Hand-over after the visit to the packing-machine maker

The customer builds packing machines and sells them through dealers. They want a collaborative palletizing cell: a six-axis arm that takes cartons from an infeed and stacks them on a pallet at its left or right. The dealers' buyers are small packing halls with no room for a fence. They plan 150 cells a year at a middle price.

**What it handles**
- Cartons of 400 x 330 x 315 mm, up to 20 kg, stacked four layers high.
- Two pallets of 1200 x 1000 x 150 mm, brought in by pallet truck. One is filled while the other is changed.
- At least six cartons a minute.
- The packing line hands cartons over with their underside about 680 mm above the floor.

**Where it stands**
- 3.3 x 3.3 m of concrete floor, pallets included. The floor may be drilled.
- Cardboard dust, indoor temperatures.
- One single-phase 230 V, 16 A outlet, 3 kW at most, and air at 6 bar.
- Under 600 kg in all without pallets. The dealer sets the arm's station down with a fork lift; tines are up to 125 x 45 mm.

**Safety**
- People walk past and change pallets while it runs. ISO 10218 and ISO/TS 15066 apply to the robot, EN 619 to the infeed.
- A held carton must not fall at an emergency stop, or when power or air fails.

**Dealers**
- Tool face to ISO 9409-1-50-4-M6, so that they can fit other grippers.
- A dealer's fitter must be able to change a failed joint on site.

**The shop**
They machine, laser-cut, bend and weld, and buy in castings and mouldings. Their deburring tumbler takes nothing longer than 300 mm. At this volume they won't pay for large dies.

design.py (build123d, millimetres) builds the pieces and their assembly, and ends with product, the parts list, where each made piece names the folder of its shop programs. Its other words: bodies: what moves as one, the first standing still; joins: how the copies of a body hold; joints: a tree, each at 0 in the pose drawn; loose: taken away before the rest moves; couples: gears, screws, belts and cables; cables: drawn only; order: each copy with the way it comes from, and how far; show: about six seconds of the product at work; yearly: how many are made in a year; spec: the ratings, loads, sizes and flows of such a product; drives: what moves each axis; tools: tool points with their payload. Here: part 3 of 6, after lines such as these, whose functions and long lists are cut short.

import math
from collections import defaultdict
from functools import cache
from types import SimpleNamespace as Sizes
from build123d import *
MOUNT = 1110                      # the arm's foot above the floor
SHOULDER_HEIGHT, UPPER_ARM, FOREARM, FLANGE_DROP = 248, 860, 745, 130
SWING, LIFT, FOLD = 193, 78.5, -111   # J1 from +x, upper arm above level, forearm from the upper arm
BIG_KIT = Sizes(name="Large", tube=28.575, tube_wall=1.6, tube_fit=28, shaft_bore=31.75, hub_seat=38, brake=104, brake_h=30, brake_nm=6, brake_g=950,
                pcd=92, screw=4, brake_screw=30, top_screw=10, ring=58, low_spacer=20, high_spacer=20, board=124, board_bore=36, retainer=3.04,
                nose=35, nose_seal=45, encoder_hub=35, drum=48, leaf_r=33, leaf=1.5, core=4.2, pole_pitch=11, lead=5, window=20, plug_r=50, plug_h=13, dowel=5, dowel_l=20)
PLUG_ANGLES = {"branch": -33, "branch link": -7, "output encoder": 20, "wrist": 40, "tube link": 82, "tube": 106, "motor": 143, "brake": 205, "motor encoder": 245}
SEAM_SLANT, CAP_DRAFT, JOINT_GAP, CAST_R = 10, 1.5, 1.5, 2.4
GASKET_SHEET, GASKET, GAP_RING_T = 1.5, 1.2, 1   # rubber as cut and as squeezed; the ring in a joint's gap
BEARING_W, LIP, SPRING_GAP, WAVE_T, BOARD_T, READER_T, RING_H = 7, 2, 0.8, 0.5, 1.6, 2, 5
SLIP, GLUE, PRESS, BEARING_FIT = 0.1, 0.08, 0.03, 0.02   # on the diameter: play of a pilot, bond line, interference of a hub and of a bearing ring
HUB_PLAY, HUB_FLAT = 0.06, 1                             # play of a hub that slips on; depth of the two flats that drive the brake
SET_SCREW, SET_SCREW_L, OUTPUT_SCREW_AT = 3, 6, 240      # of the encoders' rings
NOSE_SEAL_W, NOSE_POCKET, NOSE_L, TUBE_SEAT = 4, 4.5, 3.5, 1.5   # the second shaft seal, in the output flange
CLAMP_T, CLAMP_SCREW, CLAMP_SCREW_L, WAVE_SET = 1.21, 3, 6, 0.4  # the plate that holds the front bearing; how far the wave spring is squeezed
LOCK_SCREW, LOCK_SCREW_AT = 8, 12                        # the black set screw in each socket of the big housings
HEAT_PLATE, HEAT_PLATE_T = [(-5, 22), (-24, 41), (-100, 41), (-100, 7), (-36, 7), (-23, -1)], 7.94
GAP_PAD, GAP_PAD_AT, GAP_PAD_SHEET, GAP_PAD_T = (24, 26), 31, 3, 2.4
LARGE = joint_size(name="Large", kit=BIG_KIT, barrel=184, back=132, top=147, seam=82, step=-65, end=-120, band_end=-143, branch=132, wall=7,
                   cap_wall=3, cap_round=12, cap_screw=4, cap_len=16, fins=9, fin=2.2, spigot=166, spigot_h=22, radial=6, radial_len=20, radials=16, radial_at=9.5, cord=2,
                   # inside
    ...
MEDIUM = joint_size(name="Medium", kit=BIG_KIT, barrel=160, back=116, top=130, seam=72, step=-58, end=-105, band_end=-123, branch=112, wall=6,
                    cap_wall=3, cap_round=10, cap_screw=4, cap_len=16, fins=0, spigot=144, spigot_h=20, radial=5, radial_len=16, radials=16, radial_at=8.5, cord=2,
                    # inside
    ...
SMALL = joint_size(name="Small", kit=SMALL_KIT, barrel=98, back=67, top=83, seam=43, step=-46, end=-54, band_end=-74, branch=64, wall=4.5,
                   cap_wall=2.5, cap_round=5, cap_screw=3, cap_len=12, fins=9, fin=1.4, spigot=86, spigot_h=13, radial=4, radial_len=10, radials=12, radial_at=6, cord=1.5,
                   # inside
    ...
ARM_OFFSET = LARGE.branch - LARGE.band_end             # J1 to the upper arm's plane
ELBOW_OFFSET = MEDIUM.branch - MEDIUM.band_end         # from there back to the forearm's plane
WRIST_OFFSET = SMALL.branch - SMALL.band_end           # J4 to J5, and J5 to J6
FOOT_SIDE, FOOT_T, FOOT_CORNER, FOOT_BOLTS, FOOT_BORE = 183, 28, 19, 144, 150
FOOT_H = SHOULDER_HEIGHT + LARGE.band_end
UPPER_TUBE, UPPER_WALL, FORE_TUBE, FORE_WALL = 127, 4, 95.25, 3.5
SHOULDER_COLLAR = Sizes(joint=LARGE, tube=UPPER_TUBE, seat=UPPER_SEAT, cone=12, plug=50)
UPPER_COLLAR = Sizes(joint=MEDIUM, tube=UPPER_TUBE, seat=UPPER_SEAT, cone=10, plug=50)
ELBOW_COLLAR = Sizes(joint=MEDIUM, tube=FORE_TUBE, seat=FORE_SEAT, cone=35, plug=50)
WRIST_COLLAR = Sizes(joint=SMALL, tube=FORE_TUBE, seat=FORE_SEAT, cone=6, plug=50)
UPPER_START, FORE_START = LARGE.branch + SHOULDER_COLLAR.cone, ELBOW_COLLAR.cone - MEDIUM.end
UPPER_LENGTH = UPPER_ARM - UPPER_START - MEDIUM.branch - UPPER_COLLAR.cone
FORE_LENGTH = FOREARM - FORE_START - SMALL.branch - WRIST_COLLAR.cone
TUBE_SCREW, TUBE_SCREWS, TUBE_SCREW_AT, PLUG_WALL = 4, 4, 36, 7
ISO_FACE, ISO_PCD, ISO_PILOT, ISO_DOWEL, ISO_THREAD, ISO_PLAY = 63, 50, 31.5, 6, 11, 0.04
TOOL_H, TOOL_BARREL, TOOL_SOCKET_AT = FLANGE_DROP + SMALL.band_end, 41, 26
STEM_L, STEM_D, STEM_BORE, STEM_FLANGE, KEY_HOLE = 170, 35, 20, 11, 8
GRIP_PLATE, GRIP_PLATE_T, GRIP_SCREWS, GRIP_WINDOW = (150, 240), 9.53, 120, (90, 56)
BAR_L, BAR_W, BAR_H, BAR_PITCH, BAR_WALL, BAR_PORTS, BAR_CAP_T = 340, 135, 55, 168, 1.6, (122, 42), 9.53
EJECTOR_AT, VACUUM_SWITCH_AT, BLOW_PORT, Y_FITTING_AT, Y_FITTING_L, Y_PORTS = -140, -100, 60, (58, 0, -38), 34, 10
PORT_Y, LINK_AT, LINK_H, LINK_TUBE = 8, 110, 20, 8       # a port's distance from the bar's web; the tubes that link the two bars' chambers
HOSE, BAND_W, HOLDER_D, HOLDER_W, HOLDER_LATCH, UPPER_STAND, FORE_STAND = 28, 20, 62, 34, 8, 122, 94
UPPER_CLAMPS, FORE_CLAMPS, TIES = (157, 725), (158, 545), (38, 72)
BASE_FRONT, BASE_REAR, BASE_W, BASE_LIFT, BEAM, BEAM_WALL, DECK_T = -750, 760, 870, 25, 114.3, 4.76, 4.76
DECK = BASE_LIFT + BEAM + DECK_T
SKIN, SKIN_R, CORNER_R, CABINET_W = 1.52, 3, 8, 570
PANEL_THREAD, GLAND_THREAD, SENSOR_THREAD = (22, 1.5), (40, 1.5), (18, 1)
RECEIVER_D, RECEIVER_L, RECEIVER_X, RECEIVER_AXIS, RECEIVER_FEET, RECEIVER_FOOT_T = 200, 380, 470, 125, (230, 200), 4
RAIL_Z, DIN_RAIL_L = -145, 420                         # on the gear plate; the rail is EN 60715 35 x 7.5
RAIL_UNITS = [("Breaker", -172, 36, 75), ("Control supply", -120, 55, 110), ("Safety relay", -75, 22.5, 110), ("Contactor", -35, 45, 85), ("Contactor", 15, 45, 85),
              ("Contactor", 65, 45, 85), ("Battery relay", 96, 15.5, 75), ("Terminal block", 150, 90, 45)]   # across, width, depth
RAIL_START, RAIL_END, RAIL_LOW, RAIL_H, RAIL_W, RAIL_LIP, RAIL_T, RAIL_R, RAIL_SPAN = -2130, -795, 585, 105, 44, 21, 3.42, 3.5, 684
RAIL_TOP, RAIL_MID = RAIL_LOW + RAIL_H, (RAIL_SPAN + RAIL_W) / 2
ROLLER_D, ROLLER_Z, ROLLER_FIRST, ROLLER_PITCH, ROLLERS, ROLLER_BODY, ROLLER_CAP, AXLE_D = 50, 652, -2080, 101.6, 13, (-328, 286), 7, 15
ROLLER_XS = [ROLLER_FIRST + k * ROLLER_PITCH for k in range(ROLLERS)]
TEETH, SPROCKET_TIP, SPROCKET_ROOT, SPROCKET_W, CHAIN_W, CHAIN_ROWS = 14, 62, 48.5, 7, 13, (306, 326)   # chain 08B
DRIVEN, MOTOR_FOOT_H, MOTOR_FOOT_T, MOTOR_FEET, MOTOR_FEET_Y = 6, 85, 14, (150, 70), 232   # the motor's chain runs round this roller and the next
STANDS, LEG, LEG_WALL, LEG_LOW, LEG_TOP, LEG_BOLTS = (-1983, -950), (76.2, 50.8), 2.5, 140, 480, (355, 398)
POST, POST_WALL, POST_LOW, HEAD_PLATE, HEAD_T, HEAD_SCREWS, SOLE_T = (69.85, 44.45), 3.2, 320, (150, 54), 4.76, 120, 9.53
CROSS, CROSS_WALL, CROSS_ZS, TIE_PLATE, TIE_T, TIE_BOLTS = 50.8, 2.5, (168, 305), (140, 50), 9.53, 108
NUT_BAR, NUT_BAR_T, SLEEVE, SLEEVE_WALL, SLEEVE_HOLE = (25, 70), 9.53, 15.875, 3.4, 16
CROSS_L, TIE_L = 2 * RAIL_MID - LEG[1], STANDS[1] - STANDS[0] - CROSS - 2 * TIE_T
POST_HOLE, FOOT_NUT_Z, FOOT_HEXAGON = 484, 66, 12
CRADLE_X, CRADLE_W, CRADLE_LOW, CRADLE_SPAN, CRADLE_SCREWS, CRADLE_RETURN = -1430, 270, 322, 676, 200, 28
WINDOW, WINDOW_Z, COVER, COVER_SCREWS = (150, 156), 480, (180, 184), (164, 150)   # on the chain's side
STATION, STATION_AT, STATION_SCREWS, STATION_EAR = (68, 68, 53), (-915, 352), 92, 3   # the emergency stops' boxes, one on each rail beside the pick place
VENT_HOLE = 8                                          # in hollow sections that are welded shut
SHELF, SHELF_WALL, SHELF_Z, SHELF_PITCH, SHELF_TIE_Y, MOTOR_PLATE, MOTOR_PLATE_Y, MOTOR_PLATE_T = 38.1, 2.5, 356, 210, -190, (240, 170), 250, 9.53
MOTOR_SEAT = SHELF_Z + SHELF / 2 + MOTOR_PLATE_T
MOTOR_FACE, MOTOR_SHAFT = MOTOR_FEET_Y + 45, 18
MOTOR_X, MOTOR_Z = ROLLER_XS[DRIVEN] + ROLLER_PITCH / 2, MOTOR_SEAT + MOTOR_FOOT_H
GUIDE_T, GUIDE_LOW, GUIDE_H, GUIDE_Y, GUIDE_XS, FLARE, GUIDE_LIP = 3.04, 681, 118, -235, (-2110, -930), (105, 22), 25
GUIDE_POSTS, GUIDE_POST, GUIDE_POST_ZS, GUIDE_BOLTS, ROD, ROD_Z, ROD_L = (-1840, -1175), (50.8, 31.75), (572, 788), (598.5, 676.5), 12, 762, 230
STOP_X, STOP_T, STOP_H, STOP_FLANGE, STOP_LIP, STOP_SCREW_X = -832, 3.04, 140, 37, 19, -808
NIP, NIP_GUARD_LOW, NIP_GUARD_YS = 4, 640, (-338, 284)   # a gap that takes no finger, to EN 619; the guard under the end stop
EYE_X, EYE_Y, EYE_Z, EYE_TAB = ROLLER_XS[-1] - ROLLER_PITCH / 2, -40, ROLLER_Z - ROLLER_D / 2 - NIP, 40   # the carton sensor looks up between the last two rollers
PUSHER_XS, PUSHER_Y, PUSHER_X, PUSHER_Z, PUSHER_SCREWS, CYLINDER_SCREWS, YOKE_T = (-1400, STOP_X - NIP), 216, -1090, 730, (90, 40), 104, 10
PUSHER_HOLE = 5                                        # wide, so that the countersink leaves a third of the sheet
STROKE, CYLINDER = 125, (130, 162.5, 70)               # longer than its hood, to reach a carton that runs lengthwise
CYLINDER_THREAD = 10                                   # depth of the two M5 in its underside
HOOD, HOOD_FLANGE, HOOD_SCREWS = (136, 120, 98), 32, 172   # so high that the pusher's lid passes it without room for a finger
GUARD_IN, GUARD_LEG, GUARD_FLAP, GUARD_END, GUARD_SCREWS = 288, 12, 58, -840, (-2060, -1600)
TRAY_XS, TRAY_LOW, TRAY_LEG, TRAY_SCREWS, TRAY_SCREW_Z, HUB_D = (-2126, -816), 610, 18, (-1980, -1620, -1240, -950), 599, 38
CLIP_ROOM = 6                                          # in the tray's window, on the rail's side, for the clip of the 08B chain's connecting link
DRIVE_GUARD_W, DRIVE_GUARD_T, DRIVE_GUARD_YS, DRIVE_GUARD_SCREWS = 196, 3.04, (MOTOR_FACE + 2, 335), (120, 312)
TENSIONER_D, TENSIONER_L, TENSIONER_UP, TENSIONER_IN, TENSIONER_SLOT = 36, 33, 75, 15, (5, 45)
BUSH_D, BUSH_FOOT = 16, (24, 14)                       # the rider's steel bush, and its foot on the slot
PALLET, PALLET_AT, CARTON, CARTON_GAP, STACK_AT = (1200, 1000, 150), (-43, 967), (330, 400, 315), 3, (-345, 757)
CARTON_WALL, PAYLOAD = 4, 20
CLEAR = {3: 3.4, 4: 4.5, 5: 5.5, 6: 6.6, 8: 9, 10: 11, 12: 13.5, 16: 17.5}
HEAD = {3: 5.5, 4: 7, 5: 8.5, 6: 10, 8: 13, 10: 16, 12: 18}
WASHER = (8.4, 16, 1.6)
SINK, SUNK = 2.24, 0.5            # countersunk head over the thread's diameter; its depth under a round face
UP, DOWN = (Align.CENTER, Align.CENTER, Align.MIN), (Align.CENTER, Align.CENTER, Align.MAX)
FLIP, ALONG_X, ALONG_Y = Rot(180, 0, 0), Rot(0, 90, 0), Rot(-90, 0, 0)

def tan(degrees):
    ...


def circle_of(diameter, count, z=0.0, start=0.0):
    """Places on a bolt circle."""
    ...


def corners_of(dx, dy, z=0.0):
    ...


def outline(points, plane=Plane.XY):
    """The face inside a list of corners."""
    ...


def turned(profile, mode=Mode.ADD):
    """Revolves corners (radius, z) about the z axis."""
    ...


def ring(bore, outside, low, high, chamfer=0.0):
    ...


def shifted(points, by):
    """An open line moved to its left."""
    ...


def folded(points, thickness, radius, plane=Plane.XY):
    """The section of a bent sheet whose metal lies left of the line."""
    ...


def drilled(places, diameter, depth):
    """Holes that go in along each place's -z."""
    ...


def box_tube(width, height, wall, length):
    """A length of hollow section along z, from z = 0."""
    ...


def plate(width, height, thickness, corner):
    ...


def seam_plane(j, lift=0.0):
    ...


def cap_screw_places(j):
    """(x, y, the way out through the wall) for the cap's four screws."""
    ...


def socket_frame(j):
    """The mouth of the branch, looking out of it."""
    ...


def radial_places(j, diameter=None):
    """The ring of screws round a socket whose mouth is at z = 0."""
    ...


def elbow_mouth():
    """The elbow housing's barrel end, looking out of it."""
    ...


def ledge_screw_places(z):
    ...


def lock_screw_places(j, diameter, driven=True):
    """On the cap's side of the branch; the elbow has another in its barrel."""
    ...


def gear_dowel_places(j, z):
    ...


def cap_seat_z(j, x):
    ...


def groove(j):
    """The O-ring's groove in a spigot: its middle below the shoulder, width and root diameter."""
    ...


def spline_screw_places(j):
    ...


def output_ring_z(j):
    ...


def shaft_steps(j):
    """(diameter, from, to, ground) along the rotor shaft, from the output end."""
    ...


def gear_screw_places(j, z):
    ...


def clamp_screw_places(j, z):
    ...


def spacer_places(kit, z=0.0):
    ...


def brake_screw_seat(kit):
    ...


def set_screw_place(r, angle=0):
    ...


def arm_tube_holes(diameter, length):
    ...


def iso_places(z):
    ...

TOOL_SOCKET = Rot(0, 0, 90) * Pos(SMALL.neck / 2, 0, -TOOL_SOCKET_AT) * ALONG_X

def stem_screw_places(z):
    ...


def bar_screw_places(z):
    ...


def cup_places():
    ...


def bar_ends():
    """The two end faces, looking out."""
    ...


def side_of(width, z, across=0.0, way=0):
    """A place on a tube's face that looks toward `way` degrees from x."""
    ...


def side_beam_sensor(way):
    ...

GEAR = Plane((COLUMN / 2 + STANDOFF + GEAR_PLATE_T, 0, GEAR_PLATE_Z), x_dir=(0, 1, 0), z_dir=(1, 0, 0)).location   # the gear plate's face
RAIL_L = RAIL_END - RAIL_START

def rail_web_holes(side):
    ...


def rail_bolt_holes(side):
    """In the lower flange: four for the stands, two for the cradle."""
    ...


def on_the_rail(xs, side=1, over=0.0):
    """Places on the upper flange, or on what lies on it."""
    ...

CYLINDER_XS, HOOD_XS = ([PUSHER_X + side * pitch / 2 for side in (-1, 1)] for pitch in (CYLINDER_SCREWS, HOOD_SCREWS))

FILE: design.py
STATION_XS = [STATION_AT[0] + side * STATION_SCREWS / 2 for side in (-1, 1)]
POST_BOLTS = [Pos(x, -RAIL_SPAN / 2 - RAIL_W, z) * Rot(90, 0, 0) for x in GUIDE_POSTS for z in GUIDE_BOLTS]   # on the guide rail's lips
TRAY_BOLTS = [Pos(x, RAIL_SPAN / 2, TRAY_SCREW_Z) * Rot(90, 0, 0) for x in TRAY_SCREWS]                      # on the chain rail's web


def rail(side):
    """A lipped channel that opens outward."""
    web, lip = RAIL_SPAN / 2, RAIL_SPAN / 2 + RAIL_W
    line = [(lip, RAIL_TOP - RAIL_LIP), (lip, RAIL_TOP), (web, RAIL_TOP), (web, RAIL_LOW), (lip, RAIL_LOW), (lip, RAIL_LOW + RAIL_LIP)]
    with BuildPart() as channel:
        extrude(folded([(side * y, z) for y, z in line][::side], RAIL_T, RAIL_R, Plane.YZ.offset(RAIL_START)), RAIL_L, dir=(1, 0, 0))
        drilled(rail_web_holes(side) + rail_bolt_holes(side), CLEAR[8], RAIL_T)
        drilled(on_the_rail([STOP_SCREW_X] + ([*GUARD_SCREWS, *CYLINDER_XS, *HOOD_XS] if side > 0 else []), side), CLEAR[8], RAIL_T)
        drilled(on_the_rail(STATION_XS, side) + (TRAY_BOLTS if side > 0 else POST_BOLTS), CLEAR[6], RAIL_T + 0.5)
    return channel.part


@cache
def make_guide_rail():
    return rail(-1)


@cache
def make_chain_rail():
    return rail(1)


@cache
def make_chain_guard():
    """Lies on the chain rail; a flap closes its open end."""
    top, start = RAIL_TOP + SKIN, RAIL_START + SKIN_R + SKIN
    with BuildPart() as guard:
        extrude(folded([(RAIL_SPAN / 2 + RAIL_W - 6, top), (GUARD_IN, top), (GUARD_IN, top - GUARD_LEG)], SKIN, SKIN_R, Plane.YZ.offset(start + 3)), GUARD_END - start - 3, dir=(1, 0, 0))
        extrude(folded([(start + 4, top), (RAIL_START, top), (RAIL_START, top - GUARD_FLAP)], SKIN, SKIN_R, Plane.XZ.offset(1 - RAIL_SPAN / 2)), RAIL_SPAN / 2 - GUARD_IN - 9, dir=(0, -1, 0))
        drilled(on_the_rail([*GUARD_SCREWS, *CYLINDER_XS, *HOOD_XS], over=SKIN), CLEAR[8], SKIN)
        drilled(on_the_rail(STATION_XS, over=SKIN), CLEAR[6], SKIN)
    return guard.part


STATION_PLACE = Pos(*STATION_AT, RAIL_TOP + SKIN)
GUIDE_STATION = Pos(STATION_AT[0], -STATION_AT[1], RAIL_TOP) * Rot(0, 0, 180)
STATION_GLAND = Pos(0, STATION[1] / 2, STATION[2] / 3) * ALONG_Y


@cache
def make_stop_station():
    """A box with two ears and a cable gland; the button stands in its lid"""
    ears = Pos(0, RAIL_MID - STATION_AT[1])
    with BuildPart() as station:
        plate(*STATION, 6)
        chamfer(station.edges().group_by(Axis.Z)[-1], 2)
        with BuildSketch(), Locations(ears):
            SlotCenterToCenter(STATION_SCREWS, 20)
        extrude(amount=STATION_EAR)
        with Locations(STATION_GLAND):
            Cylinder(8, 14, align=UP)
        drilled([ears * Pos(side * STATION_SCREWS / 2, 0, STATION_EAR) for side in (-1, 1)], CLEAR[6], STATION_EAR)
        drilled([Pos(0, 0, STATION[2])], PANEL_THREAD[0], 30)
    return station.part


@cache
def make_chain_tray():
    """Closes the chains in from below, from the inside and at both ends; the rollers drop into its notches"""
    (start, end), top, web = TRAY_XS, RAIL_TOP + SKIN - GUARD_LEG - 1.5, RAIL_SPAN / 2 - SKIN
    with BuildPart() as tray:
        extrude(folded([(GUARD_IN, top), (GUARD_IN, TRAY_LOW), (web, TRAY_LOW), (web, TRAY_LOW - TRAY_LEG)], SKIN, SKIN_R, Plane.YZ.offset(start + 8)), end - start - 16, dir=(1, 0, 0))
        extrude(folded([(start, RAIL_TOP - 4), (start, TRAY_LOW), (end, TRAY_LOW), (end, RAIL_TOP - 4)], SKIN, SKIN_R, Plane.XZ.offset(-GUARD_IN - 8)), web - GUARD_IN - 14, dir=(0, 1, 0))
        with BuildSketch(Plane.XZ.offset(-GUARD_IN)), Locations(*[(x, ROLLER_Z + HUB_D / 2) for x in ROLLER_XS]):
            SlotCenterToCenter(HUB_D, HUB_D + 4, rotation=90)
        with BuildSketch(Plane.XY.offset(TRAY_LOW + SKIN)), Locations((MOTOR_X, drive_row() + CLIP_ROOM / 2)):   # the motor's chain comes up here
            RectangleRounded(DRIVE_GUARD_W - 30, CHAIN_W + 7 + CLIP_ROOM, 3)
        extrude(amount=-SKIN, mode=Mode.SUBTRACT)
        drilled([p * Pos(0, 0, SKIN) for p in TRAY_BOLTS], CLEAR[6], SKIN)
    return tray.part


def drive_guard_screws(z):
    return [Pos(MOTOR_X + side * DRIVE_GUARD_SCREWS[0] / 2, DRIVE_GUARD_SCREWS[1], z) for side in (-1, 1)]


RUN_L, RUN_LEAN = math.hypot(ROLLER_PITCH / 2, ROLLER_Z - MOTOR_Z), math.degrees(math.atan2(ROLLER_PITCH / 2, ROLLER_Z - MOTOR_Z))
SLACK_RUN = Rot(0, 0, -RUN_LEAN) * Pos(0, -TENSIONER_UP)   # from the motor's axis up the run that leaves its sprocket; x points into the loop
RIDER_REACH = (SPROCKET_TIP + TENSIONER_D) / 2 + 3         # from the line between two sprockets' axes to the axis of a rider on the chain's back
GUARD_WALL = Pos(MOTOR_X, DRIVE_GUARD_YS[0] + DRIVE_GUARD_T, MOTOR_Z) * ALONG_Y


def tensioner_place():
    """The rider's screw, in the slot of the guard's back wall; x lies along the slot."""
    below, above = (math.atan2(TENSIONER_IN, span) for span in (TENSIONER_UP, RUN_L - TENSIONER_UP))
    reach, lean = RIDER_REACH / math.cos((below + above) / 2), (below - above) / 2
    return GUARD_WALL * SLACK_RUN * Pos(TENSIONER_IN - reach * math.cos(lean), -reach * math.sin(lean))


@cache
def make_chain_tensioner():
    with BuildPart() as rider:
        turned(ring(BUSH_D, TENSIONER_D, BUSH_FOOT[1], TENSIONER_L - 0.5))
    return rider.part


@cache
def make_tensioner_bush():
    """The screw clamps this, and not the plastic."""
    (foot, height), bore = BUSH_FOOT, WASHER[0] / 2
    with BuildPart() as bush:
        turned([(bore, 0), (foot / 2, 0), (foot / 2, height), (BUSH_D / 2, height), (BUSH_D / 2, TENSIONER_L), (bore, TENSIONER_L)])
    return bush.part


@cache
def make_drive_guard():
    """Round the motor's sprocket and chain; the cradle's side with its cover closes it"""
    (back, rim), left, right = DRIVE_GUARD_YS, MOTOR_X - DRIVE_GUARD_W / 2, MOTOR_X + DRIVE_GUARD_W / 2
    with BuildPart() as guard:
        extrude(folded([(left, rim), (left, back), (right, back), (right, rim)], DRIVE_GUARD_T, RAIL_R, Plane.XY.offset(MOTOR_SEAT + 10)), TRAY_LOW - MOTOR_SEAT - 12, dir=(0, 0, 1))
        extrude(folded([(back, MOTOR_SEAT + 11), (back, MOTOR_SEAT), (rim, MOTOR_SEAT)], DRIVE_GUARD_T, RAIL_R, Plane.YZ.offset(left + 10)), DRIVE_GUARD_W - 20, dir=(1, 0, 0))
        drilled([Pos(MOTOR_X, back, MOTOR_Z) * Rot(90, 0, 0)], MOTOR_SHAFT + 10, DRIVE_GUARD_T)
        drilled(drive_guard_screws(MOTOR_SEAT + DRIVE_GUARD_T), CLEAR[6], DRIVE_GUARD_T)
        with BuildSketch(Plane(tensioner_place() * Pos(sum(TENSIONER_SLOT) / 2 - TENSIONER_IN, 0))):
            SlotCenterToCenter(TENSIONER_SLOT[1] - TENSIONER_SLOT[0], CLEAR[8])
        extrude(amount=-DRIVE_GUARD_T, mode=Mode.SUBTRACT)
    return guard.part


def sprocket(z):
    """Teeth of one chain row about z."""
    with BuildSketch(Plane.XY.offset(z)) as teeth:
        Circle(SPROCKET_TIP / 2)
        with PolarLocations(SPROCKET_TIP / 2, TEETH):
            SlotOverall(SPROCKET_TIP - SPROCKET_ROOT, 8.6, mode=Mode.SUBTRACT)
    extrude(teeth.sketch, SPROCKET_W / 2, both=True)


@cache
def make_roller():
    """Tube, bearing ends and double sprocket; it lies along z."""
    low, high, bore = *ROLLER_BODY, AXLE_D / 2 + 0.05
    hub = CHAIN_ROWS[1] + CHAIN_W / 2 + 3
    with BuildPart() as roller:
        turned([(bore, low), (ROLLER_D / 2, low, -1.5), (ROLLER_D / 2, high, -1.5), (HUB_D / 2, high), (HUB_D / 2, hub), (bore, hub), (bore, high - 15),
                (ROLLER_D / 2 - 1.5, high - 15), (ROLLER_D / 2 - 1.5, low + 15), (bore, low + 15)])
        turned(ring(ROLLER_D - 4, ROLLER_D + 2, low + ROLLER_CAP, low + ROLLER_CAP + 3), Mode.SUBTRACT)   # between the bearing's cap and the tube's rolled end
        for row in CHAIN_ROWS:
            sprocket(row)
        drilled([Pos(0, 0, hub)], 2 * bore, hub - high)
    return roller.part


@cache
def make_roller_axle():
    r, low, high = AXLE_D / 2, ROLLER_BODY[0] - 0.1, CHAIN_ROWS[1] + CHAIN_W / 2 + 3.1
    with BuildPart() as axle:
        turned([(0, -RAIL_SPAN / 2), (r, -RAIL_SPAN / 2), (r, low - 3), (r + 3, low - 3), (r + 3, low), (r, low), (r, high), (r + 3, high), (r + 3, high + 3),
                (r, high + 3), (r, RAIL_SPAN / 2), (0, RAIL_SPAN / 2)])
        drilled([Pos(0, 0, RAIL_SPAN / 2), Pos(0, 0, -RAIL_SPAN / 2) * FLIP], 8, 16)
    return axle.part


def chain_band(wheels, r):
    """The face inside a band that runs round the wheels at radius r. The last point of a longer loop is the dent that its rider makes."""
    if len(wheels) == 2:
        return outline([(-r, -r, r), (ROLLER_PITCH + r, -r, r), (ROLLER_PITCH + r, r, r), (-r, r, r)])
    *corners, dent = shifted([wheels[-1], *wheels, wheels[0]], -r)[1:-1]
    return outline([*((*p, r) for p in corners), (*dent, RIDER_REACH - r)])


@cache
def make_chain(*wheels):
    """A closed chain round sprockets at (x, y), drawn as a band with its side plates"""
    with BuildPart() as chain:
        extrude(chain_band(wheels, SPROCKET_TIP / 2 + 3), CHAIN_W / 2, both=True)
        extrude(chain_band(wheels, SPROCKET_ROOT / 2 - 1), CHAIN_W, both=True, mode=Mode.SUBTRACT)
        extrude(chain_band(wheels, SPROCKET_TIP / 2), SPROCKET_W / 2 + 0.3, both=True, mode=Mode.SUBTRACT)
    return chain.part


@cache
def make_drive_sprocket():
    with BuildPart() as wheel:
        sprocket(0)
        turned(ring(MOTOR_SHAFT, HUB_D, -22, SPROCKET_W / 2))
        drilled([Pos(0, 0, 5)], MOTOR_SHAFT, 30)
        with Locations((MOTOR_SHAFT / 2, 0, 0)):   # keyway
            Box(5.6, 6, 50, mode=Mode.SUBTRACT)
    return wheel.part


@cache
def make_gear_motor():
    """Lies along z with its feet toward +y; z is the cell's y."""
    with BuildPart() as motor:
        turned([(0, -20), (56, -20, 12), (66, 0), (66, 30), (58, 30), (58, 170), (66, 170), (66, 190), (62, 190), (62, MOTOR_FACE - 8), (30, MOTOR_FACE - 8), (30, MOTOR_FACE), (0, MOTOR_FACE)])
        with Locations((0, 0, 34)), PolarLocations(61, 18):
            Box(10, 4, 132, align=UP)
        with Locations((76, 0, 110)):   # terminal box
            Box(40, 70, 80)
        with Locations((0, MOTOR_FOOT_H - MOTOR_FOOT_T / 2, MOTOR_FEET_Y)):
            Box(MOTOR_FEET[0] + 24, MOTOR_FOOT_T, MOTOR_FEET[1] + 20)
        with Locations((0, MOTOR_FOOT_H - 25, MOTOR_FEET_Y)):
            Box(90, 30, 70)
        drilled([Pos(p.position.X, MOTOR_FOOT_H - MOTOR_FOOT_T, MOTOR_FEET_Y + p.position.Y) * Rot(90, 0, 0) for p in corners_of(*MOTOR_FEET)], CLEAR[8], MOTOR_FOOT_T)
        drilled([Pos(0, 0, MOTOR_FACE)], MOTOR_SHAFT + SLIP, 50)
    return motor.part


def drive_row():
    return CHAIN_ROWS[DRIVEN % 2]


@cache
def make_motor_shaft():
    with BuildPart() as shaft:
        r = (MOTOR_SHAFT + PRESS) / 2
        turned([(0, MOTOR_FACE - 50), (r, MOTOR_FACE - 50), (r, drive_row() + 6, -0.5), (0, drive_row() + 6)])
        with Locations((r, 0, drive_row() - 8)):   # key
            Box(5.2, 6, 22)
    return shaft.part


def leg_bolt_places(width, low):
    return [side_of(width, z - low, way=180) for z in LEG_BOLTS]

@cache
def make_leg():
    with BuildPart() as leg:
        box_tube(*LEG, LEG_WALL, LEG_TOP - LEG_LOW)
        drilled(leg_bolt_places(LEG[0], LEG_LOW), CLEAR[8], LEG_WALL + 1)
    return leg.part


def post_holes():
    return [*leg_bolt_places(POST[0], POST_LOW), side_of(POST[0], POST_HOLE - POST_LOW, way=180)]


@cache
def make_leg_post():
    """Bolted inside the leg; the feet set the conveyor's height."""
    with BuildPart() as post:
        box_tube(*POST, POST_WALL, RAIL_LOW - HEAD_T - POST_LOW)
        drilled(post_holes(), CLEAR[8], POST_WALL + 1)
    return post.part


def nut_bar_threads():
    return [Pos(0, z - sum(LEG_BOLTS) / 2, NUT_BAR_T) for z in LEG_BOLTS]


@cache
def make_nut_bar():
    """Welded inside the post"""
    with BuildPart() as bar:
        plate(*NUT_BAR, NUT_BAR_T, 3)
        drilled(nut_bar_threads(), 8, NUT_BAR_T)
    return bar.part


@cache
def make_post_head():
    with BuildPart() as head:
        plate(*HEAD_PLATE, HEAD_T, 4)
        drilled([Pos(side * HEAD_SCREWS / 2, 0, HEAD_T) for side in (-1, 1)], CLEAR[8], HEAD_T)
    return head.part


@cache
def make_leg_sole():
    with BuildPart() as sole:
        plate(*LEG, SOLE_T, 2 * LEG_WALL)
        drilled([Pos(0, 0, SOLE_T)], 16, SOLE_T)
    return sole.part


def tie_bolt_places():
    return [side_of(CROSS, CROSS_L / 2 + side * TIE_BOLTS / 2) for side in (-1, 1)]


CROSS_VENT = side_of(CROSS, CROSS_L / 2)


@cache
def make_cross_member(drilled_for_tie):
    with BuildPart() as member:
        box_tube(CROSS, CROSS, CROSS_WALL, CROSS_L)
        if drilled_for_tie:
            drilled(tie_bolt_places(), CLEAR[8], CROSS)
            drilled(tie_bolt_places(), SLEEVE_HOLE, CROSS_WALL + 1)
        else:
            drilled([CROSS_VENT], VENT_HOLE, CROSS_WALL + 1)
    return member.part


@cache
def make_crush_sleeve():
    """Carries a tie bolt's pull across the hollow member"""
    with BuildPart() as sleeve:
        turned(ring(SLEEVE - 2 * SLEEVE_WALL, SLEEVE, 0, CROSS - CROSS_WALL))
    return sleeve.part


@cache
def make_tie_beam():
    with BuildPart() as tie:
        box_tube(CROSS, SHELF, CROSS_WALL, TIE_L)
    return tie.part


def tie_plate_threads():
    return [Pos(side * TIE_BOLTS / 2, 0, TIE_T) for side in (-1, 1)]


@cache
def make_tie_plate():
    with BuildPart() as end:
        plate(*TIE_PLATE, TIE_T, 4)
        drilled(tie_plate_threads(), 8, TIE_T)
    return end.part


@cache
def make_cradle_side():
    """Hangs under a rail, with a return down each edge; y = 0 is its inner face."""
    half, neck, back = CRADLE_W / 2, RAIL_LOW - 20, RAIL_T - CRADLE_RETURN
    with BuildPart() as side:
        extrude(folded([(half, back), (half, RAIL_T), (-half, RAIL_T), (-half, back)], RAIL_T, RAIL_R, Plane.XY.offset(CRADLE_LOW)), neck - CRADLE_LOW, dir=(0, 0, 1))
        extrude(folded([(RAIL_MID - CRADLE_SPAN / 2 + 20, RAIL_LOW), (0, RAIL_LOW), (0, neck - 1)], RAIL_T, RAIL_R, Plane.YZ), half - 12, both=True)
        drilled([Pos(s * CRADLE_SCREWS / 2, RAIL_MID - CRADLE_SPAN / 2, RAIL_LOW) for s in (-1, 1)], CLEAR[8], RAIL_T)
        drilled([Pos(s * SHELF_PITCH / 2, RAIL_T, SHELF_Z) * ALONG_Y for s in (-1, 1)], VENT_HOLE, RAIL_T)
    return side.part


COVER_PLACE = Pos(MOTOR_X - CRADLE_X, RAIL_T, WINDOW_Z) * ALONG_Y
COVER_THREADS = [COVER_PLACE * p for p in corners_of(*COVER_SCREWS)]


@cache
def make_drive_side():
    """The cradle's side at the chain: a window to sprocket, chain and tensioner"""
    with BuildPart() as side:
        add(make_cradle_side())
        with BuildSketch(Plane(COVER_PLACE)):
            RectangleRounded(*WINDOW, 8)
        extrude(amount=-RAIL_T, mode=Mode.SUBTRACT)
        drilled(COVER_THREADS, 4, RAIL_T)
    return side.part


@cache
def make_drive_cover():
    """Over that window"""
    with BuildPart() as cover:
        plate(*COVER, SKIN, 6)
        drilled(corners_of(*COVER_SCREWS, SKIN), CLEAR[4], SKIN)
    return cover.part


@cache
def make_shelf_tube(length):
    with BuildPart() as tube:
        box_tube(SHELF, SHELF, SHELF_WALL, length)
    return tube.part


def motor_plate_threads():
    return [Pos(MOTOR_X - CRADLE_X, MOTOR_FEET_Y - MOTOR_PLATE_Y) * p for p in corners_of(*MOTOR_FEET, MOTOR_PLATE_T)]


def drive_guard_threads():
    return [Pos(-CRADLE_X, -MOTOR_PLATE_Y) * p for p in drive_guard_screws(MOTOR_PLATE_T)]


@cache
def make_motor_plate():
    with BuildPart() as seat:
        plate(*MOTOR_PLATE, MOTOR_PLATE_T, 6)
        drilled(motor_plate_threads(), 8, MOTOR_PLATE_T)
        drilled(drive_guard_threads(), 6, MOTOR_PLATE_T)
    return seat.part


def flared_plate(xs, y, side, lips):
    """An upright strip with a lip above, or above and below, whose entry end turns away from the carton; `side` is where its metal lies."""
    bend, top, lip = xs[0] + FLARE[0], GUIDE_LOW + GUIDE_H, y + side * GUIDE_LIP
    extrude(folded([(xs[0], y + side * FLARE[1]), (bend, y), (bend + 18, y)][::side], GUIDE_T, RAIL_R, Plane.XY.offset(GUIDE_LOW)), GUIDE_H, dir=(0, 0, 1))
    with Locations((bend + 20, y + side * GUIDE_T / 2, GUIDE_LOW + GUIDE_H / 2)):   # between the two bend reliefs
        Box(6, GUIDE_T, GUIDE_H - 20)
    section = [(lip, top), (y, top), (y, GUIDE_LOW), (lip, GUIDE_LOW)][:2 + lips]
    extrude(folded(section[::side], GUIDE_T, RAIL_R, Plane.YZ.offset(bend + 22)), xs[1] - bend - 22, dir=(1, 0, 0))


@cache
def make_side_guide():
    with BuildPart() as guide:
        flared_plate(GUIDE_XS, GUIDE_Y, -1, lips=2)
    return guide.part


def pusher_screw_places():
    return [Pos(PUSHER_X, PUSHER_Y, PUSHER_Z) * Rot(90, 0, 0) * p for p in corners_of(*PUSHER_SCREWS)]


@cache
def make_pusher_plate():
    with BuildPart() as pusher:
        flared_plate(PUSHER_XS, PUSHER_Y, 1, lips=1)
        drilled(pusher_screw_places(), PUSHER_HOLE, GUIDE_T)
        with Locations(*pusher_screw_places()):   # the heads lie flush, so that no carton catches on them
            Cone(PUSHER_HOLE / 2, SINK * 2, SINK * 2 - PUSHER_HOLE / 2, align=DOWN, mode=Mode.SUBTRACT)
    return pusher.part


def guide_post_holes():
    return [side_of(GUIDE_POST[1], z - GUIDE_POST_ZS[0], way=270) for z in (*GUIDE_BOLTS, ROD_Z)]


@cache
def make_guide_post():
    with BuildPart() as post:
        Box(*GUIDE_POST, GUIDE_POST_ZS[1] - GUIDE_POST_ZS[0], align=UP)
        drilled(guide_post_holes()[:2], CLEAR[6], GUIDE_POST[1])
        drilled(guide_post_holes()[2:], CLEAR[ROD], GUIDE_POST[1])
    return post.part


@cache
def make_guide_stud():
    with BuildPart() as stud:
        turned([(0, 0), (ROD / 2, 0), (ROD / 2, ROD_L, -1), (0, ROD_L)])
    return stud.part


CARTON_EYE = Pos(EYE_X, EYE_Y, EYE_Z)


@cache
def make_end_stop():
    with BuildPart() as stop:
        line = [(STOP_X + STOP_LIP, RAIL_TOP + STOP_H), (STOP_X, RAIL_TOP + STOP_H), (STOP_X, RAIL_TOP), (STOP_X + STOP_FLANGE, RAIL_TOP)]
        extrude(folded(line, STOP_T, RAIL_R + 0.5, Plane.XZ), RAIL_SPAN / 2 + RAIL_W - 6, both=True)
        drilled([Pos(STOP_SCREW_X, side * RAIL_MID, RAIL_TOP + STOP_T) for side in (-1, 1)], CLEAR[8], STOP_T)
    return stop.part


@cache
def make_nip_guard():
    """Welded under the end stop; it passes the last roller at 4 mm, so that no finger is drawn in. Its tab holds the sensor 54 under the carton"""
    with BuildPart() as guard:
        line = [(STOP_X + STOP_FLANGE - 5, RAIL_TOP), (STOP_X, RAIL_TOP), (STOP_X, NIP_GUARD_LOW)]
        extrude(folded(line, STOP_T, RAIL_R + 0.5, Plane.XZ.offset(-NIP_GUARD_YS[0])), NIP_GUARD_YS[1] - NIP_GUARD_YS[0], dir=(0, 1, 0))
        tab = [(STOP_X, NIP_GUARD_LOW + 1), (STOP_X, EYE_Z), (EYE_X - EYE_TAB / 2, EYE_Z)]
        extrude(folded(tab, STOP_T, RAIL_R + 0.5, Plane.XZ.offset(-EYE_Y)), EYE_TAB / 2, both=True)
        drilled([CARTON_EYE], SENSOR_THREAD[0], STOP_T)
    return guard.part


CYLINDER_FRONT, CYLINDER_LOW = PUSHER_Y + GUIDE_T + YOKE_T + 2, RAIL_TOP + SKIN


def cylinder_rods():
    return [Pos(PUSHER_X + x, 0, PUSHER_Z) for x in (-32, 0, 32)]


def cylinder_guard_screws(z):
    return [Pos(x, (CYLINDER_FRONT + GUARD_IN) / 2, z) * FLIP for x in CYLINDER_XS]


@cache
def make_cylinder_guard():
    """Boxes in the rollers' ends under the cylinder and its hood, and passes each roller at 4 mm"""
    r, low = ROLLER_D / 2 + NIP, ROLLER_Z - ROLLER_D / 2
    covered = [x for x in ROLLER_XS if abs(x - PUSHER_X) < ROLLER_PITCH]
    left, right = covered[0] - ROLLER_PITCH + r, covered[-1] + ROLLER_PITCH - r
    with BuildPart() as guard:
        extrude(folded([(right, low), (right, CYLINDER_LOW), (left, CYLINDER_LOW), (left, low)], SKIN, SKIN, Plane.XZ.offset(0.5 - GUARD_IN)), GUARD_IN - 0.5 - CYLINDER_FRONT - NIP, dir=(0, -1, 0))
        extrude(folded([(CYLINDER_FRONT + NIP + 1, CYLINDER_LOW), (CYLINDER_FRONT, CYLINDER_LOW), (CYLINDER_FRONT, low)], SKIN, SKIN, Plane.YZ.offset(left + NIP)), right - left - 2 * NIP, dir=(1, 0, 0))
        with BuildSketch(Plane.XZ.offset(-CYLINDER_FRONT)), Locations(*[(x, ROLLER_Z - r) for x in covered]):
            SlotCenterToCenter(2 * r, 2 * r, rotation=90)
        extrude(amount=-SKIN, mode=Mode.SUBTRACT)
        drilled(cylinder_guard_screws(CYLINDER_LOW - SKIN), CLEAR[5], SKIN)
    return guard.part


@cache
def make_pusher_cylinder():
    """Guided cylinder, 25 bore."""
    with BuildPart() as body:
        with Locations((PUSHER_X, CYLINDER_FRONT + CYLINDER[1] / 2, CYLINDER_LOW)):
            Box(*CYLINDER, align=UP)
        fillet(body.edges().filter_by(Axis.Y), 3)
        drilled([p * Pos(0, CYLINDER_FRONT, 0) * Rot(90, 0, 0) for p in cylinder_rods()], 16.1, CYLINDER[1] - 6)
        drilled(on_the_rail(CYLINDER_XS, over=SKIN + CYLINDER[2]), CLEAR[8], CYLINDER[2])
        drilled(cylinder_guard_screws(CYLINDER_LOW), 5, CYLINDER_THREAD)
    return body.part


@cache
def make_cylinder_hood():
    left, right, top = PUSHER_X - HOOD[0] / 2, PUSHER_X + HOOD[0] / 2, CYLINDER_LOW + HOOD[2]
    line = [(left - HOOD_FLANGE, CYLINDER_LOW), (left, CYLINDER_LOW), (left, top), (right, top), (right, CYLINDER_LOW), (right + HOOD_FLANGE, CYLINDER_LOW)]
    with BuildPart() as hood:
        extrude(folded(line, SKIN, SKIN_R, Plane.XZ.offset(-RAIL_SPAN / 2 - RAIL_W)), HOOD[1], dir=(0, -1, 0))
        drilled(on_the_rail(HOOD_XS, over=2 * SKIN), CLEAR[8], SKIN)
    return hood.part


@cache
def make_pusher_lid():
    """Spot-welded under the pusher plate's lip; it slides over the hood and still overlaps it at full stroke"""
    half, low, top = HOOD[0] / 2 + 5, CYLINDER_LOW + SKIN + NIP, GUIDE_LOW + GUIDE_H - GUIDE_T - SKIN
    front, back = PUSHER_Y + GUIDE_T + 4, RAIL_SPAN / 2 + RAIL_W - HOOD[1] + STROKE + 10
    line = [(PUSHER_X - half, low), (PUSHER_X - half, top), (PUSHER_X + half, top), (PUSHER_X + half, low)]
    with BuildPart() as lid:
        extrude(folded(line, SKIN, SKIN_R, Plane.XZ.offset(-front)), back - front, dir=(0, 1, 0))
    return lid.part


@cache
def make_pusher_yoke():
    face = PUSHER_Y + GUIDE_T
    with BuildPart() as yoke:
        with Locations((PUSHER_X, face + YOKE_T / 2, PUSHER_Z)):
            Box(CYLINDER[0] - 10, YOKE_T, CYLINDER[2] - 10)
        with Locations(*[p * Pos(0, face, 0) * ALONG_Y for p in cylinder_rods()]):
            Cylinder(8, CYLINDER_FRONT + CYLINDER[1] - 6 - face, align=UP)
        drilled([p * Pos(0, 0, -GUIDE_T) for p in pusher_screw_places()], 4, YOKE_T)
    return yoke.part


# ================================================================ what the cell works on
@cache
def make_pallet():
    """Nine-foot plastic pallet."""
    length, width, height = PALLET
    with BuildPart() as pallet:
        plate(length, width, height, 30)
        for plane, span, foot in ((Plane.XZ, length, 170), (Plane.YZ, width, 150)):
            inner, outer = foot / 2, span / 2 - foot
            for side in (-1, 1):
                extrude(outline([(side * (inner - 4), -1), (side * (outer + 4), -1), (side * (outer - 4), 102, 30), (side * (inner + 4), 102, 30)], plane), length, both=True, mode=Mode.SUBTRACT)
    return pallet.part


@cache
def make_carton():
    """Closed and empty, with the seam of its flaps on top."""
    with BuildPart() as carton:
        Box(*CARTON, align=UP)
        chamfer(carton.edges(), 2)
        with Locations((0, 0, CARTON[2] / 2)):
            Box(*(side - 2 * CARTON_WALL for side in CARTON), mode=Mode.SUBTRACT)
        with Locations((0, 0, CARTON[2])):
            Box(3, CARTON[1] + 2, 4, mode=Mode.SUBTRACT)
    return carton.part


# ================================================================ standard parts
@cache
def make_screw(standard, size, length):
    """The head bears on z = 0 and the shank points down; a countersunk head's top is at z = 0."""
    r, tip = size / 2, min(0.12 * size, 0.6)
    heads = {"ISO4762": [(r, 0), (HEAD.get(size, 0) / 2, 0), (HEAD.get(size, 0) / 2, size, -0.1 * size), (0, size)],
             "ISO7380": [(r, 0), (0.88 * size, 0), (0.88 * size, 0.1 * size), (0.7 * size, 0.36 * size), (0.4 * size, 0.55 * size), (0, 0.55 * size)],
             "ISO10642": [(r, r - SINK * r), (SINK * r, 0), (0, 0)], "ISO4026": [(r, 0), (0, 0)]}
    top = heads[standard][-1][1]
    with BuildPart() as screw:
        turned([(0, -length), (r, -length, -tip), *heads[standard]])
        with BuildSketch(Plane.XY.offset(top)):
            RegularPolygon({"ISO4762": 0.4, "ISO4026": 0.25}.get(standard, 0.31) * size, 6, major_radius=False)
        extrude(amount=-0.4 * size, mode=Mode.SUBTRACT)
    return screw.part


@cache
def make_nut(size, flats, height, over_insert=None):
    with BuildPart() as nut:
        with BuildSketch():
            RegularPolygon(flats / 2, 6, major_radius=False)
            Circle(size / 2, mode=Mode.SUBTRACT)
        extrude(amount=height)
        if over_insert:
            turned(ring(size, 0.93 * flats, height, over_insert))
    return nut.part


@cache
def make_washer():
    with BuildPart() as washer:
        turned(ring(*WASHER[:2], 0, WASHER[2]))
    return washer.part


@cache
def make_dowel(size, length):
    with BuildPart() as dowel:
        turned([(0, 0), (size / 2, 0, -size / 10), (size / 2, length, -size / 10), (0, length)])
    return dowel.part


# ================================================================ where each copy stands, what holds it, and the order of assembly
PLACES, BODIES, JOINS, SCREWS = defaultdict(list), defaultdict(list, frame=[]), [], {}
SCREW_NAMES = {"ISO4762": "Cap screw", "ISO7380": "Button screw", "ISO10642": "Countersunk screw", "ISO4026": "Set screw"}
X, Y, Z = Vector(1, 0, 0), Vector(0, 1, 0), Vector(0, 0, 1)


def point(frame, *at):
    return [round(v, 3) for v in (frame * Pos(*at)).position]


def way(frame, along=Z):
    return [round(v, 6) for v in (frame * Pos(Vector(along))).position - frame.position]


def frame_at(origin, z, x):
    return Plane(origin, x_dir=x, z_dir=z).location


def copy_of(piece, at=Pos(), body="frame"):
    PLACES[piece].append(at)
    BODIES[body].append(name := f"{piece}-{len(PLACES[piece])}")
    return name


def put(copies, frame=Pos(), along=Z, travel=60):
    return {"put": [copies] if isinstance(copies, str) else list(copies), "from": way(frame, along), "travel": travel}


def group(name, steps, frame=Pos(), along=Z, travel=60):
    return [{"group": name, "steps": steps}, put("@" + name, frame, along, travel)]


def join(kind, one, *others):
    JOINS.extend([one, other, kind] for other in others)


def screws(standard, size, length, places, body="frame", travel=0):
    """One step for each way in that the screws have. Those of arm and gripper, and the conveyor's that have no locking nut, are set with sealing threadlocker."""
    piece, steps = f"{SCREW_NAMES[standard]} M{size}x{length}", {}
    SCREWS[piece] = f"{standard} M{size}x{length}"
    for at in places:
        steps.setdefault(tuple(way(at)), put([], at, Z, travel or length + 2))["put"].append(copy_of(piece, at, body))
    return list(steps.values())


def on_washers(length, places, travel=0):
    """M8 cap screws, each on a washer."""
    return [put([copy_of("Washer M8", p) for p in places], places[0], Z, travel or 20), *screws("ISO4762", 8, length, [p * Pos(0, 0, WASHER[2]) for p in places], travel=travel)]


def radial_screws(j, mouth, body, diameter=None):
    return screws("ISO10642", j.radial, j.radial_len, [mouth * p * Pos(0, 0, -SUNK) for p in radial_places(j, diameter)], body)


def o_ring(j, shoulder, body):
    """Stretched over the spigot into its groove, for which "opened" stands"""
    return {"put": [copy_of(f"{j.name} O-ring", shoulder * Pos(0, 0, -groove(j)[0]), body)], "in_place": "opened"}


def cap_steps(j, at, body):
    return [put(copy_of(f"{j.name} cap gasket", at * seam_plane(j).location * Pos(GASKET * tan(SEAM_SLANT) / 2, 0), body), at, Z, j.top),
            put(copy_of(f"{j.name} cap", at, body), at, Z, j.top),
            *screws("ISO4762", j.cap_screw, j.cap_len, [at * Pos(x, y, cap_seat_z(j, x)) for x, y, _ in cap_screw_places(j)], body, j.top)]


def joint_module(name, j, at, body, socket, output):
    """One joint, built aside. `at` is the housing's frame, `socket` the mouth that takes its output flange."""
    kit, rotor, out, reach = j.kit, f"{name} rotor", socket * Pos(0, 0, -j.band_end), j.top - j.end
    own = lambda piece, z=0.0, on=body, frame=at: copy_of(f"{j.name} {piece}", frame * Pos(0, 0, z), on)
    shared = lambda piece, z=0.0, on=body, frame=at: copy_of(f"{kit.name} {piece}", frame * Pos(0, 0, z), on)
    housing, stator, shaft, magnets = own("housing"), own("stator"), own("rotor shaft", on=rotor), own("magnet ring", on=rotor)
    front, rear = ([own("bearing outer ring", z), own("bearing inner ring", z, rotor)] for z in (j.shoulder - BEARING_W, j.web))
    front_plate, seal, nose_seal = own("front plate"), own("shaft seal", j.shoulder - 2 * BEARING_W - LIP), shared("output seal", on=output, frame=at * Pos(0, 0, j.spline_face - NOSE_POCKET + NOSE_SEAL_W) * FLIP)
    reducer = [own("flexspline"), own("output bearing"), own("circular spline", on=output, frame=out), own("wave generator", on=rotor)]
    flange, gap, tube = own("output flange", on=output, frame=out), own("gap ring", on=output, frame=out), own("output tube", on=output)
    its_brake = own if j is MEDIUM else shared   # the elbow's has weaker springs
    brake = [its_brake("brake body", j.pad), its_brake("brake disc", j.pad, rotor)]
    motor_ring_at, output_ring_at = at * Pos(0, 0, j.brake_top + 1), at * Pos(0, 0, output_ring_z(j))
    encoder = [shared("output encoder ring", on=output, frame=output_ring_at), shared("output encoder reader", j.reader_z), shared("output encoder coupling", j.reader_z)]
    set_screw = screws("ISO4026", SET_SCREW, SET_SCREW_L, [motor_ring_at * set_screw_place(shaft_steps(j)[-1][0] / 2 + SET_SCREW_L)], rotor)[0]
    hub_screw = screws("ISO4026", SET_SCREW, SET_SCREW_L, [output_ring_at * set_screw_place((kit.tube_fit - HUB_PLAY) / 2 + SET_SCREW_L, OUTPUT_SCREW_AT)], output)[0]
    spacers = lambda length, z: [copy_of(f"Spacer M{kit.screw}x{length}", at * p, body) for p in spacer_places(kit, z)]
    dowels = [copy_of(f"{kit.name} reducer dowel", at * p * FLIP, body) for p in gear_dowel_places(j, j.dowel_tip)]
    retainer, tie = shared("retainer", j.retainer_z), own("harness tie")
    join("press", housing, *dowels)
    join("snap", tie, retainer)
    join("glue", stator, housing)
    join("glue", shaft, magnets)
    join("press", shaft, front[1], rear[1], reducer[3])
    join("press", front_plate, seal)
    join("press", flange, nose_seal, tube)
    join("glue", flange, gap)
    # The front bearing's inner ring and the shaft's far end are both backed up while they are pressed
    rotor_unit = [put(front_plate, at), put(front, at, Z, 20), put(own("bearing clamp", j.shoulder), at, Z, 20),
                  *screws("ISO7380", CLAMP_SCREW, CLAMP_SCREW_L, [at * p for p in clamp_screw_places(j, j.shoulder + CLAMP_T)], body),
                  *group(rotor, [put(shaft, at), put(magnets, at, -Z, reach), put(rear, at, Z, reach)], at, Z, reach),
                  {"put": [own("snap ring", j.shoulder - BEARING_W, rotor)], "in_place": "opened"}, put(seal, at, -Z, reach)]
    heat_path = []
    if kit is BIG_KIT:
        pad_at = at * Rot(0, 0, PLUG_ANGLES["motor"]) * Pos(GAP_PAD_AT, 0, j.ledge + HEAT_PLATE_T)
        join("glue", heat_plate := copy_of("Heat plate", at * Pos(0, 0, j.ledge), body), pad := copy_of("Gap pad", pad_at, body))
        heat_path = [put(heat_plate, at, Z, j.top), *screws("ISO4762", 4, 16, [at * p for p in ledge_screw_places(j.ledge + HEAT_PLATE_T)], body), put(pad, at, Z, j.top)]
    steps = [put(housing, at), put(dowels, at, -Z, reach), put(stator, at, -Z, reach), put(own("wave spring", j.web + BEARING_W), at, -Z, reach),
             *group(f"{name} rotor unit", rotor_unit, at, -Z, reach),
             put(reducer, at, -Z, reach), *screws("ISO4762", j.gear_screw, j.gear_len, [at * p for p in gear_screw_places(j, j.gear_face - j.gear_ring)], body),
             *group(f"{name} output", [put(flange, at), put(nose_seal, at, Z, reach), put(tube, at, Z, 30), put(gap, at, Z, reach), o_ring(j, socket, output)], at, -Z, reach + 20),
             *screws("ISO4762", j.gear_screw, j.spline_len, [out * p for p in spline_screw_places(j)], output),
             put(brake, at, Z, j.top), *screws("ISO4762", kit.screw, kit.brake_screw, [at * p for p in circle_of(kit.pcd, 3, j.pad + brake_screw_seat(kit))], body),
             put(shared("motor encoder ring", on=rotor, frame=motor_ring_at), at, Z, j.top), {**set_screw, "travel": kit.ring / 2},   # its key comes in through the branch
             put(shared("motor encoder reader", j.brake_top), at, Z, j.top), put(spacers(kit.low_spacer, j.brake_top + READER_T), at, Z, j.top), *heat_path,
             *(put(c, at, Z, j.top) for c in (shared("drive board", j.board_z), spacers(kit.high_spacer, j.board_z + BOARD_T), encoder)),
             put(retainer, at, Z, j.top), *screws("ISO4762", kit.screw, kit.top_screw, [at * p for p in spacer_places(kit, j.retainer_z + kit.retainer)], body),
             {**hub_screw, "travel": kit.ring / 2}, put(tie, at, Z, j.top)]
    return Sizes(name=name, j=j, at=at, body=body, output=output, rotor=rotor, steps=steps, stator=stator, magnets=magnets, reducer=reducer)


def tube_link(name, body, tube, start, length, collars, clamps, stand):
    """A tube with a collar bonded and screwed into each end, and two hose clamps. `start` looks along it."""
    c = collars[0][1]
    pipe, ends = copy_of(f"{name} tube", start, body), (start * Pos(0, 0, -c.cone), start * Pos(0, 0, length + collars[1][1].cone) * FLIP)
    steps = [put(pipe, start)]
    for at in clamps:
        band, holder = copy_of(f"{name} band clamp", at, body), copy_of(f"{name} hose holder", at, body)
        join("clamp", band, pipe)
        steps.append(put([band, holder], start, Z, round((start * Pos(0, 0, length + HOLDER_W)).position.sub(at.position).length)))
    for (piece, sizes), mouth in zip(collars, ends):
        join("glue", pipe, fitting := copy_of(piece, mouth, body))
        steps += [put(fitting, mouth, -Z, sizes.plug + 5), o_ring(sizes.joint, mouth, body)]
    return steps + screws("ISO10642", TUBE_SCREW, 10, [start * p * Pos(0, 0, -SUNK) for p in arm_tube_holes(c.tube, length)], body)


# ---------------------------------------------------------------- the arm's frames; each link's x runs along it
LINK1 = Pos(0, 0, MOUNT + SHOULDER_HEIGHT) * Rot(0, 0, SWING)
LINK2 = LINK1 * Pos(0, -ARM_OFFSET, 0) * Rot(0, -LIFT, 0)
LINK3 = LINK2 * Pos(UPPER_ARM, ELBOW_OFFSET, 0) * Rot(0, -FOLD, 0)
LINK4 = LINK3 * Pos(FOREARM, -WRIST_OFFSET, 0) * Rot(0, LIFT + FOLD, 0)
LINK5 = LINK4 * Pos(WRIST_OFFSET, 0, 0)
TOOL = Pos(LINK5.position) * Pos(0, 0, -FLANGE_DROP)
FOOT = Pos(0, 0, MOUNT)
HOUSINGS = [LINK1 * frame_at((0, 0, 0), Z, -Y), LINK2 * frame_at((0, 0, 0), -Y, X), LINK2 * frame_at((UPPER_ARM, 0, 0), -Y, -X),
            LINK3 * frame_at((FOREARM, 0, 0), Y, -X), LINK4 * frame_at((0, 0, 0), -X, Y), LINK5 * frame_at((0, 0, 0), Z, -X)]
ELBOW = LINK3 * frame_at((0, 0, 0), -X, -Y)
SOCKETS = [FOOT * Pos(0, 0, FOOT_H), HOUSINGS[0] * socket_frame(LARGE), ELBOW * socket_frame(MEDIUM),
           HOUSINGS[4] * socket_frame(SMALL), HOUSINGS[5] * socket_frame(SMALL), TOOL * Pos(0, 0, TOOL_H)]
MODULES = [joint_module(name, j, at, body, socket, output) for (name, j, body, output), at, socket in zip(
    [("base", LARGE, "turret", "frame"), ("shoulder", LARGE, "upper arm", "turret"), ("elbow", MEDIUM, "upper arm", "forearm"),
     ("wrist 1", SMALL, "forearm", "wrist link"), ("wrist 2", SMALL, "wrist link", "hand link"), ("wrist 3", SMALL, "hand link", "gripper")], HOUSINGS, SOCKETS)]
J1, J2, J3, J4, J5, J6 = MODULES
UPPER_CLAMP_FRAMES = [LINK2 * frame_at((x, 0, 0), X, Z) for x in UPPER_CLAMPS]
FORE_CLAMP_FRAMES = [LINK3 * frame_at((x, 0, 0), X, Z) for x in FORE_CLAMPS]
TIE_FRAMES = [TOOL * Pos(0, 0, -z) * Rot(0, 0, 180) for z in TIES]
Y_FITTING = TIE_FRAMES[1] * Pos(Y_FITTING_AT)
BARS = [TOOL * Pos(0, side * BAR_PITCH / 2, -STEM_L - GRIP_PLATE_T - BAR_H / 2) for side in (-1, 1)]
PORTS = [bar * Pos(0, -PORT_Y) for bar in BARS]   # ejector and switch: on the first bar's outer chamber and the second's inner one


def gripper_steps():
    body, plate_at = "gripper", TOOL * Pos(0, 0, -STEM_L - GRIP_PLATE_T)
    steps = [put(copy_of("Gripper plate", plate_at, body), TOOL, -Z), *screws("ISO10642", 6, 20, [plate_at * p * Pos(0, 0, -SUNK) for p in stem_screw_places(0)], body)]
    for k, bar in enumerate(BARS):
        parts = [put(copy_of("Vacuum bar", bar, body))]
        for end in (bar * e for e in bar_ends()):
            parts += [put(copy_of("Bar gasket", end, body), end), put(copy_of("Bar cap", end * Pos(0, 0, GASKET), body), end),
                      *screws("ISO10642", 5, 20, [end * p for p in corners_of(*BAR_PORTS, GASKET + BAR_CAP_T - SUNK)], body)]
        parts += [put([copy_of("Suction cup", bar * p, body) for p in cup_places()], bar, -Z, 20), put(copy_of("Ejector", bar * Pos(EJECTOR_AT, -PORT_Y, BAR_H / 2), body), bar, Z, 20),
                  put(copy_of("Blow-off check valve", bar * Pos(EJECTOR_AT, -PORT_Y, BAR_H / 2 + BLOW_PORT), body), bar, Z, 20),
                  put(copy_of("Vacuum switch", bar * Pos(VACUUM_SWITCH_AT, -PORT_Y, BAR_H / 2), body), bar, Z, 20),
                  put([copy_of("Link fitting", bar * Pos(LINK_AT, side * PORT_Y, BAR_H / 2), body) for side in (-1, 1)], bar, Z, 20)]
        steps += [*group(f"bar {k + 1}", parts, bar, -Z), *screws("ISO4762", 6, 16, [bar * p for p in bar_screw_places(BAR_H / 2 + GRIP_PLATE_T)], body)]
    flange, dowel, stem = copy_of("Tool flange", SOCKETS[5], body), copy_of("Tool dowel", TOOL * Pos(ISO_PCD / 2, 0, -6), body), copy_of("Stem", TOOL, body)
    join("press", flange, dowel)
    ties = [copy_of("Hose tie", at, body) for at in TIE_FRAMES]
    for tie in ties:
        join("tie", tie, stem)
    socket = SOCKETS[5] * TOOL_SOCKET
    from_the_side = [{"put": screws("ISO4762", 6, 20, [TOOL * p * FLIP], body)[0]["put"], "path": [[0, 0, -22], [2 * v for v in point(p, 0, 0, STEM_FLANGE)]]} for p in iso_places(-STEM_FLANGE)]
    return [*group("tool flange", [put(flange), put(dowel, TOOL, -Z, 20), put(copy_of("Tool socket", socket, body), socket, Z, 20)], TOOL, -Z, 40), *radial_screws(SMALL, SOCKETS[5], body),
            put(stem, TOOL, -Z, 20), *from_the_side, *steps, {"put": ties, "in_place": "tied"}, put(copy_of("Y fitting", Y_FITTING, body), Y_FITTING, X, 40)]


def arm_steps():
    steps = [put(copy_of("Foot", FOOT)), *screws("ISO4762", 12, 45, [FOOT * p for p in corners_of(FOOT_BOLTS, FOOT_BOLTS, FOOT_T)])]

    def add_on(name, parts, mouth, j, body, into, diameter=None):
        """Slides a unit along a socket's axis and sets the ring of screws; `into` if the unit brings the spigot."""
        steps.extend([*group(name, parts, mouth, Z if into else -Z, j.spigot_h + 10), *radial_screws(j, mouth, body, diameter)])

    add_on("base joint", J1.steps, SOCKETS[0], LARGE, "frame", True)
    add_on("shoulder joint", J2.steps, SOCKETS[1], LARGE, "turret", True)
    add_on("upper arm tube", tube_link("Upper arm", "upper arm", UPPER_TUBE, LINK2 * frame_at((UPPER_START, 0, 0), X, Z), UPPER_LENGTH,
                                       [("Shoulder collar", SHOULDER_COLLAR), ("Upper collar", UPPER_COLLAR)], UPPER_CLAMP_FRAMES, UPPER_STAND), J2.at * socket_frame(LARGE), LARGE, "upper arm", True)
    add_on("elbow joint", J3.steps, J3.at * socket_frame(MEDIUM), MEDIUM, "upper arm", False)
    steps += [put(copy_of("Elbow housing", ELBOW, "forearm"), SOCKETS[2], -Z, MEDIUM.spigot_h + 10), *radial_screws(MEDIUM, SOCKETS[2], "forearm")]
    add_on("forearm tube", tube_link("Forearm", "forearm", FORE_TUBE, LINK3 * frame_at((FORE_START, 0, 0), X, Z), FORE_LENGTH,
                                     [("Elbow collar", ELBOW_COLLAR), ("Wrist collar", WRIST_COLLAR)], FORE_CLAMP_FRAMES, FORE_STAND), ELBOW * elbow_mouth(), MEDIUM, "forearm", True, MEDIUM.barrel)
    add_on("wrist 1 joint", J4.steps, J4.at * socket_frame(SMALL), SMALL, "forearm", False)
    add_on("wrist 2 joint", J5.steps, SOCKETS[3], SMALL, "wrist link", False)
    add_on("wrist 3 joint", J6.steps, SOCKETS[4], SMALL, "hand link", False)
    for j, at, body, driven in [(m.j, m.at, m.body, True) for m in MODULES[:3]] + [(MEDIUM, ELBOW, "forearm", False)]:
        steps += screws("ISO4026", LOCK_SCREW, LOCK_SCREW, [at * p for p in lock_screw_places(j, j.spigot - SLIP + 2 * LOCK_SCREW, driven)], body)
    steps += gripper_steps()
    for j, at, body in [(m.j, m.at, m.body) for m in MODULES] + [(MEDIUM, ELBOW, "forearm")]:   # the caps go on once the harness is threaded and plugged in
        steps += cap_steps(j, at, body)
    return steps


# ---------------------------------------------------------------- base, cabinet and control gear
BEAM_Z = BASE_LIFT + BEAM / 2
SIDE_BEAMS = [frame_at((BASE_FRONT + BEAM, side * (BASE_W - BEAM) / 2, BEAM_Z), X, Y) for side in (-1, 1)]
PALLET_SENSORS = [beam * side_beam_sensor(way_out) * Pos(0, 0, 6) for beam, way_out in zip(SIDE_BEAMS, (180, 0))]
RECEIVER = Pos(RECEIVER_X, 0, DECK)
EARTH = {}

RAIL_FRAMES = [GEAR * Pos(across, RAIL_Z) for _, across, _, _ in RAIL_UNITS]


def panel_fitting(piece, at, under=SKIN, thread=PANEL_THREAD):
    """Goes in from outside, and a nut holds it from inside."""
    return [put(copy_of(piece, at), at, Z, 45), put(copy_of(f"Lock nut M{thread[0]}", at * Pos(0, 0, -under) * FLIP), at, -Z, 35)]
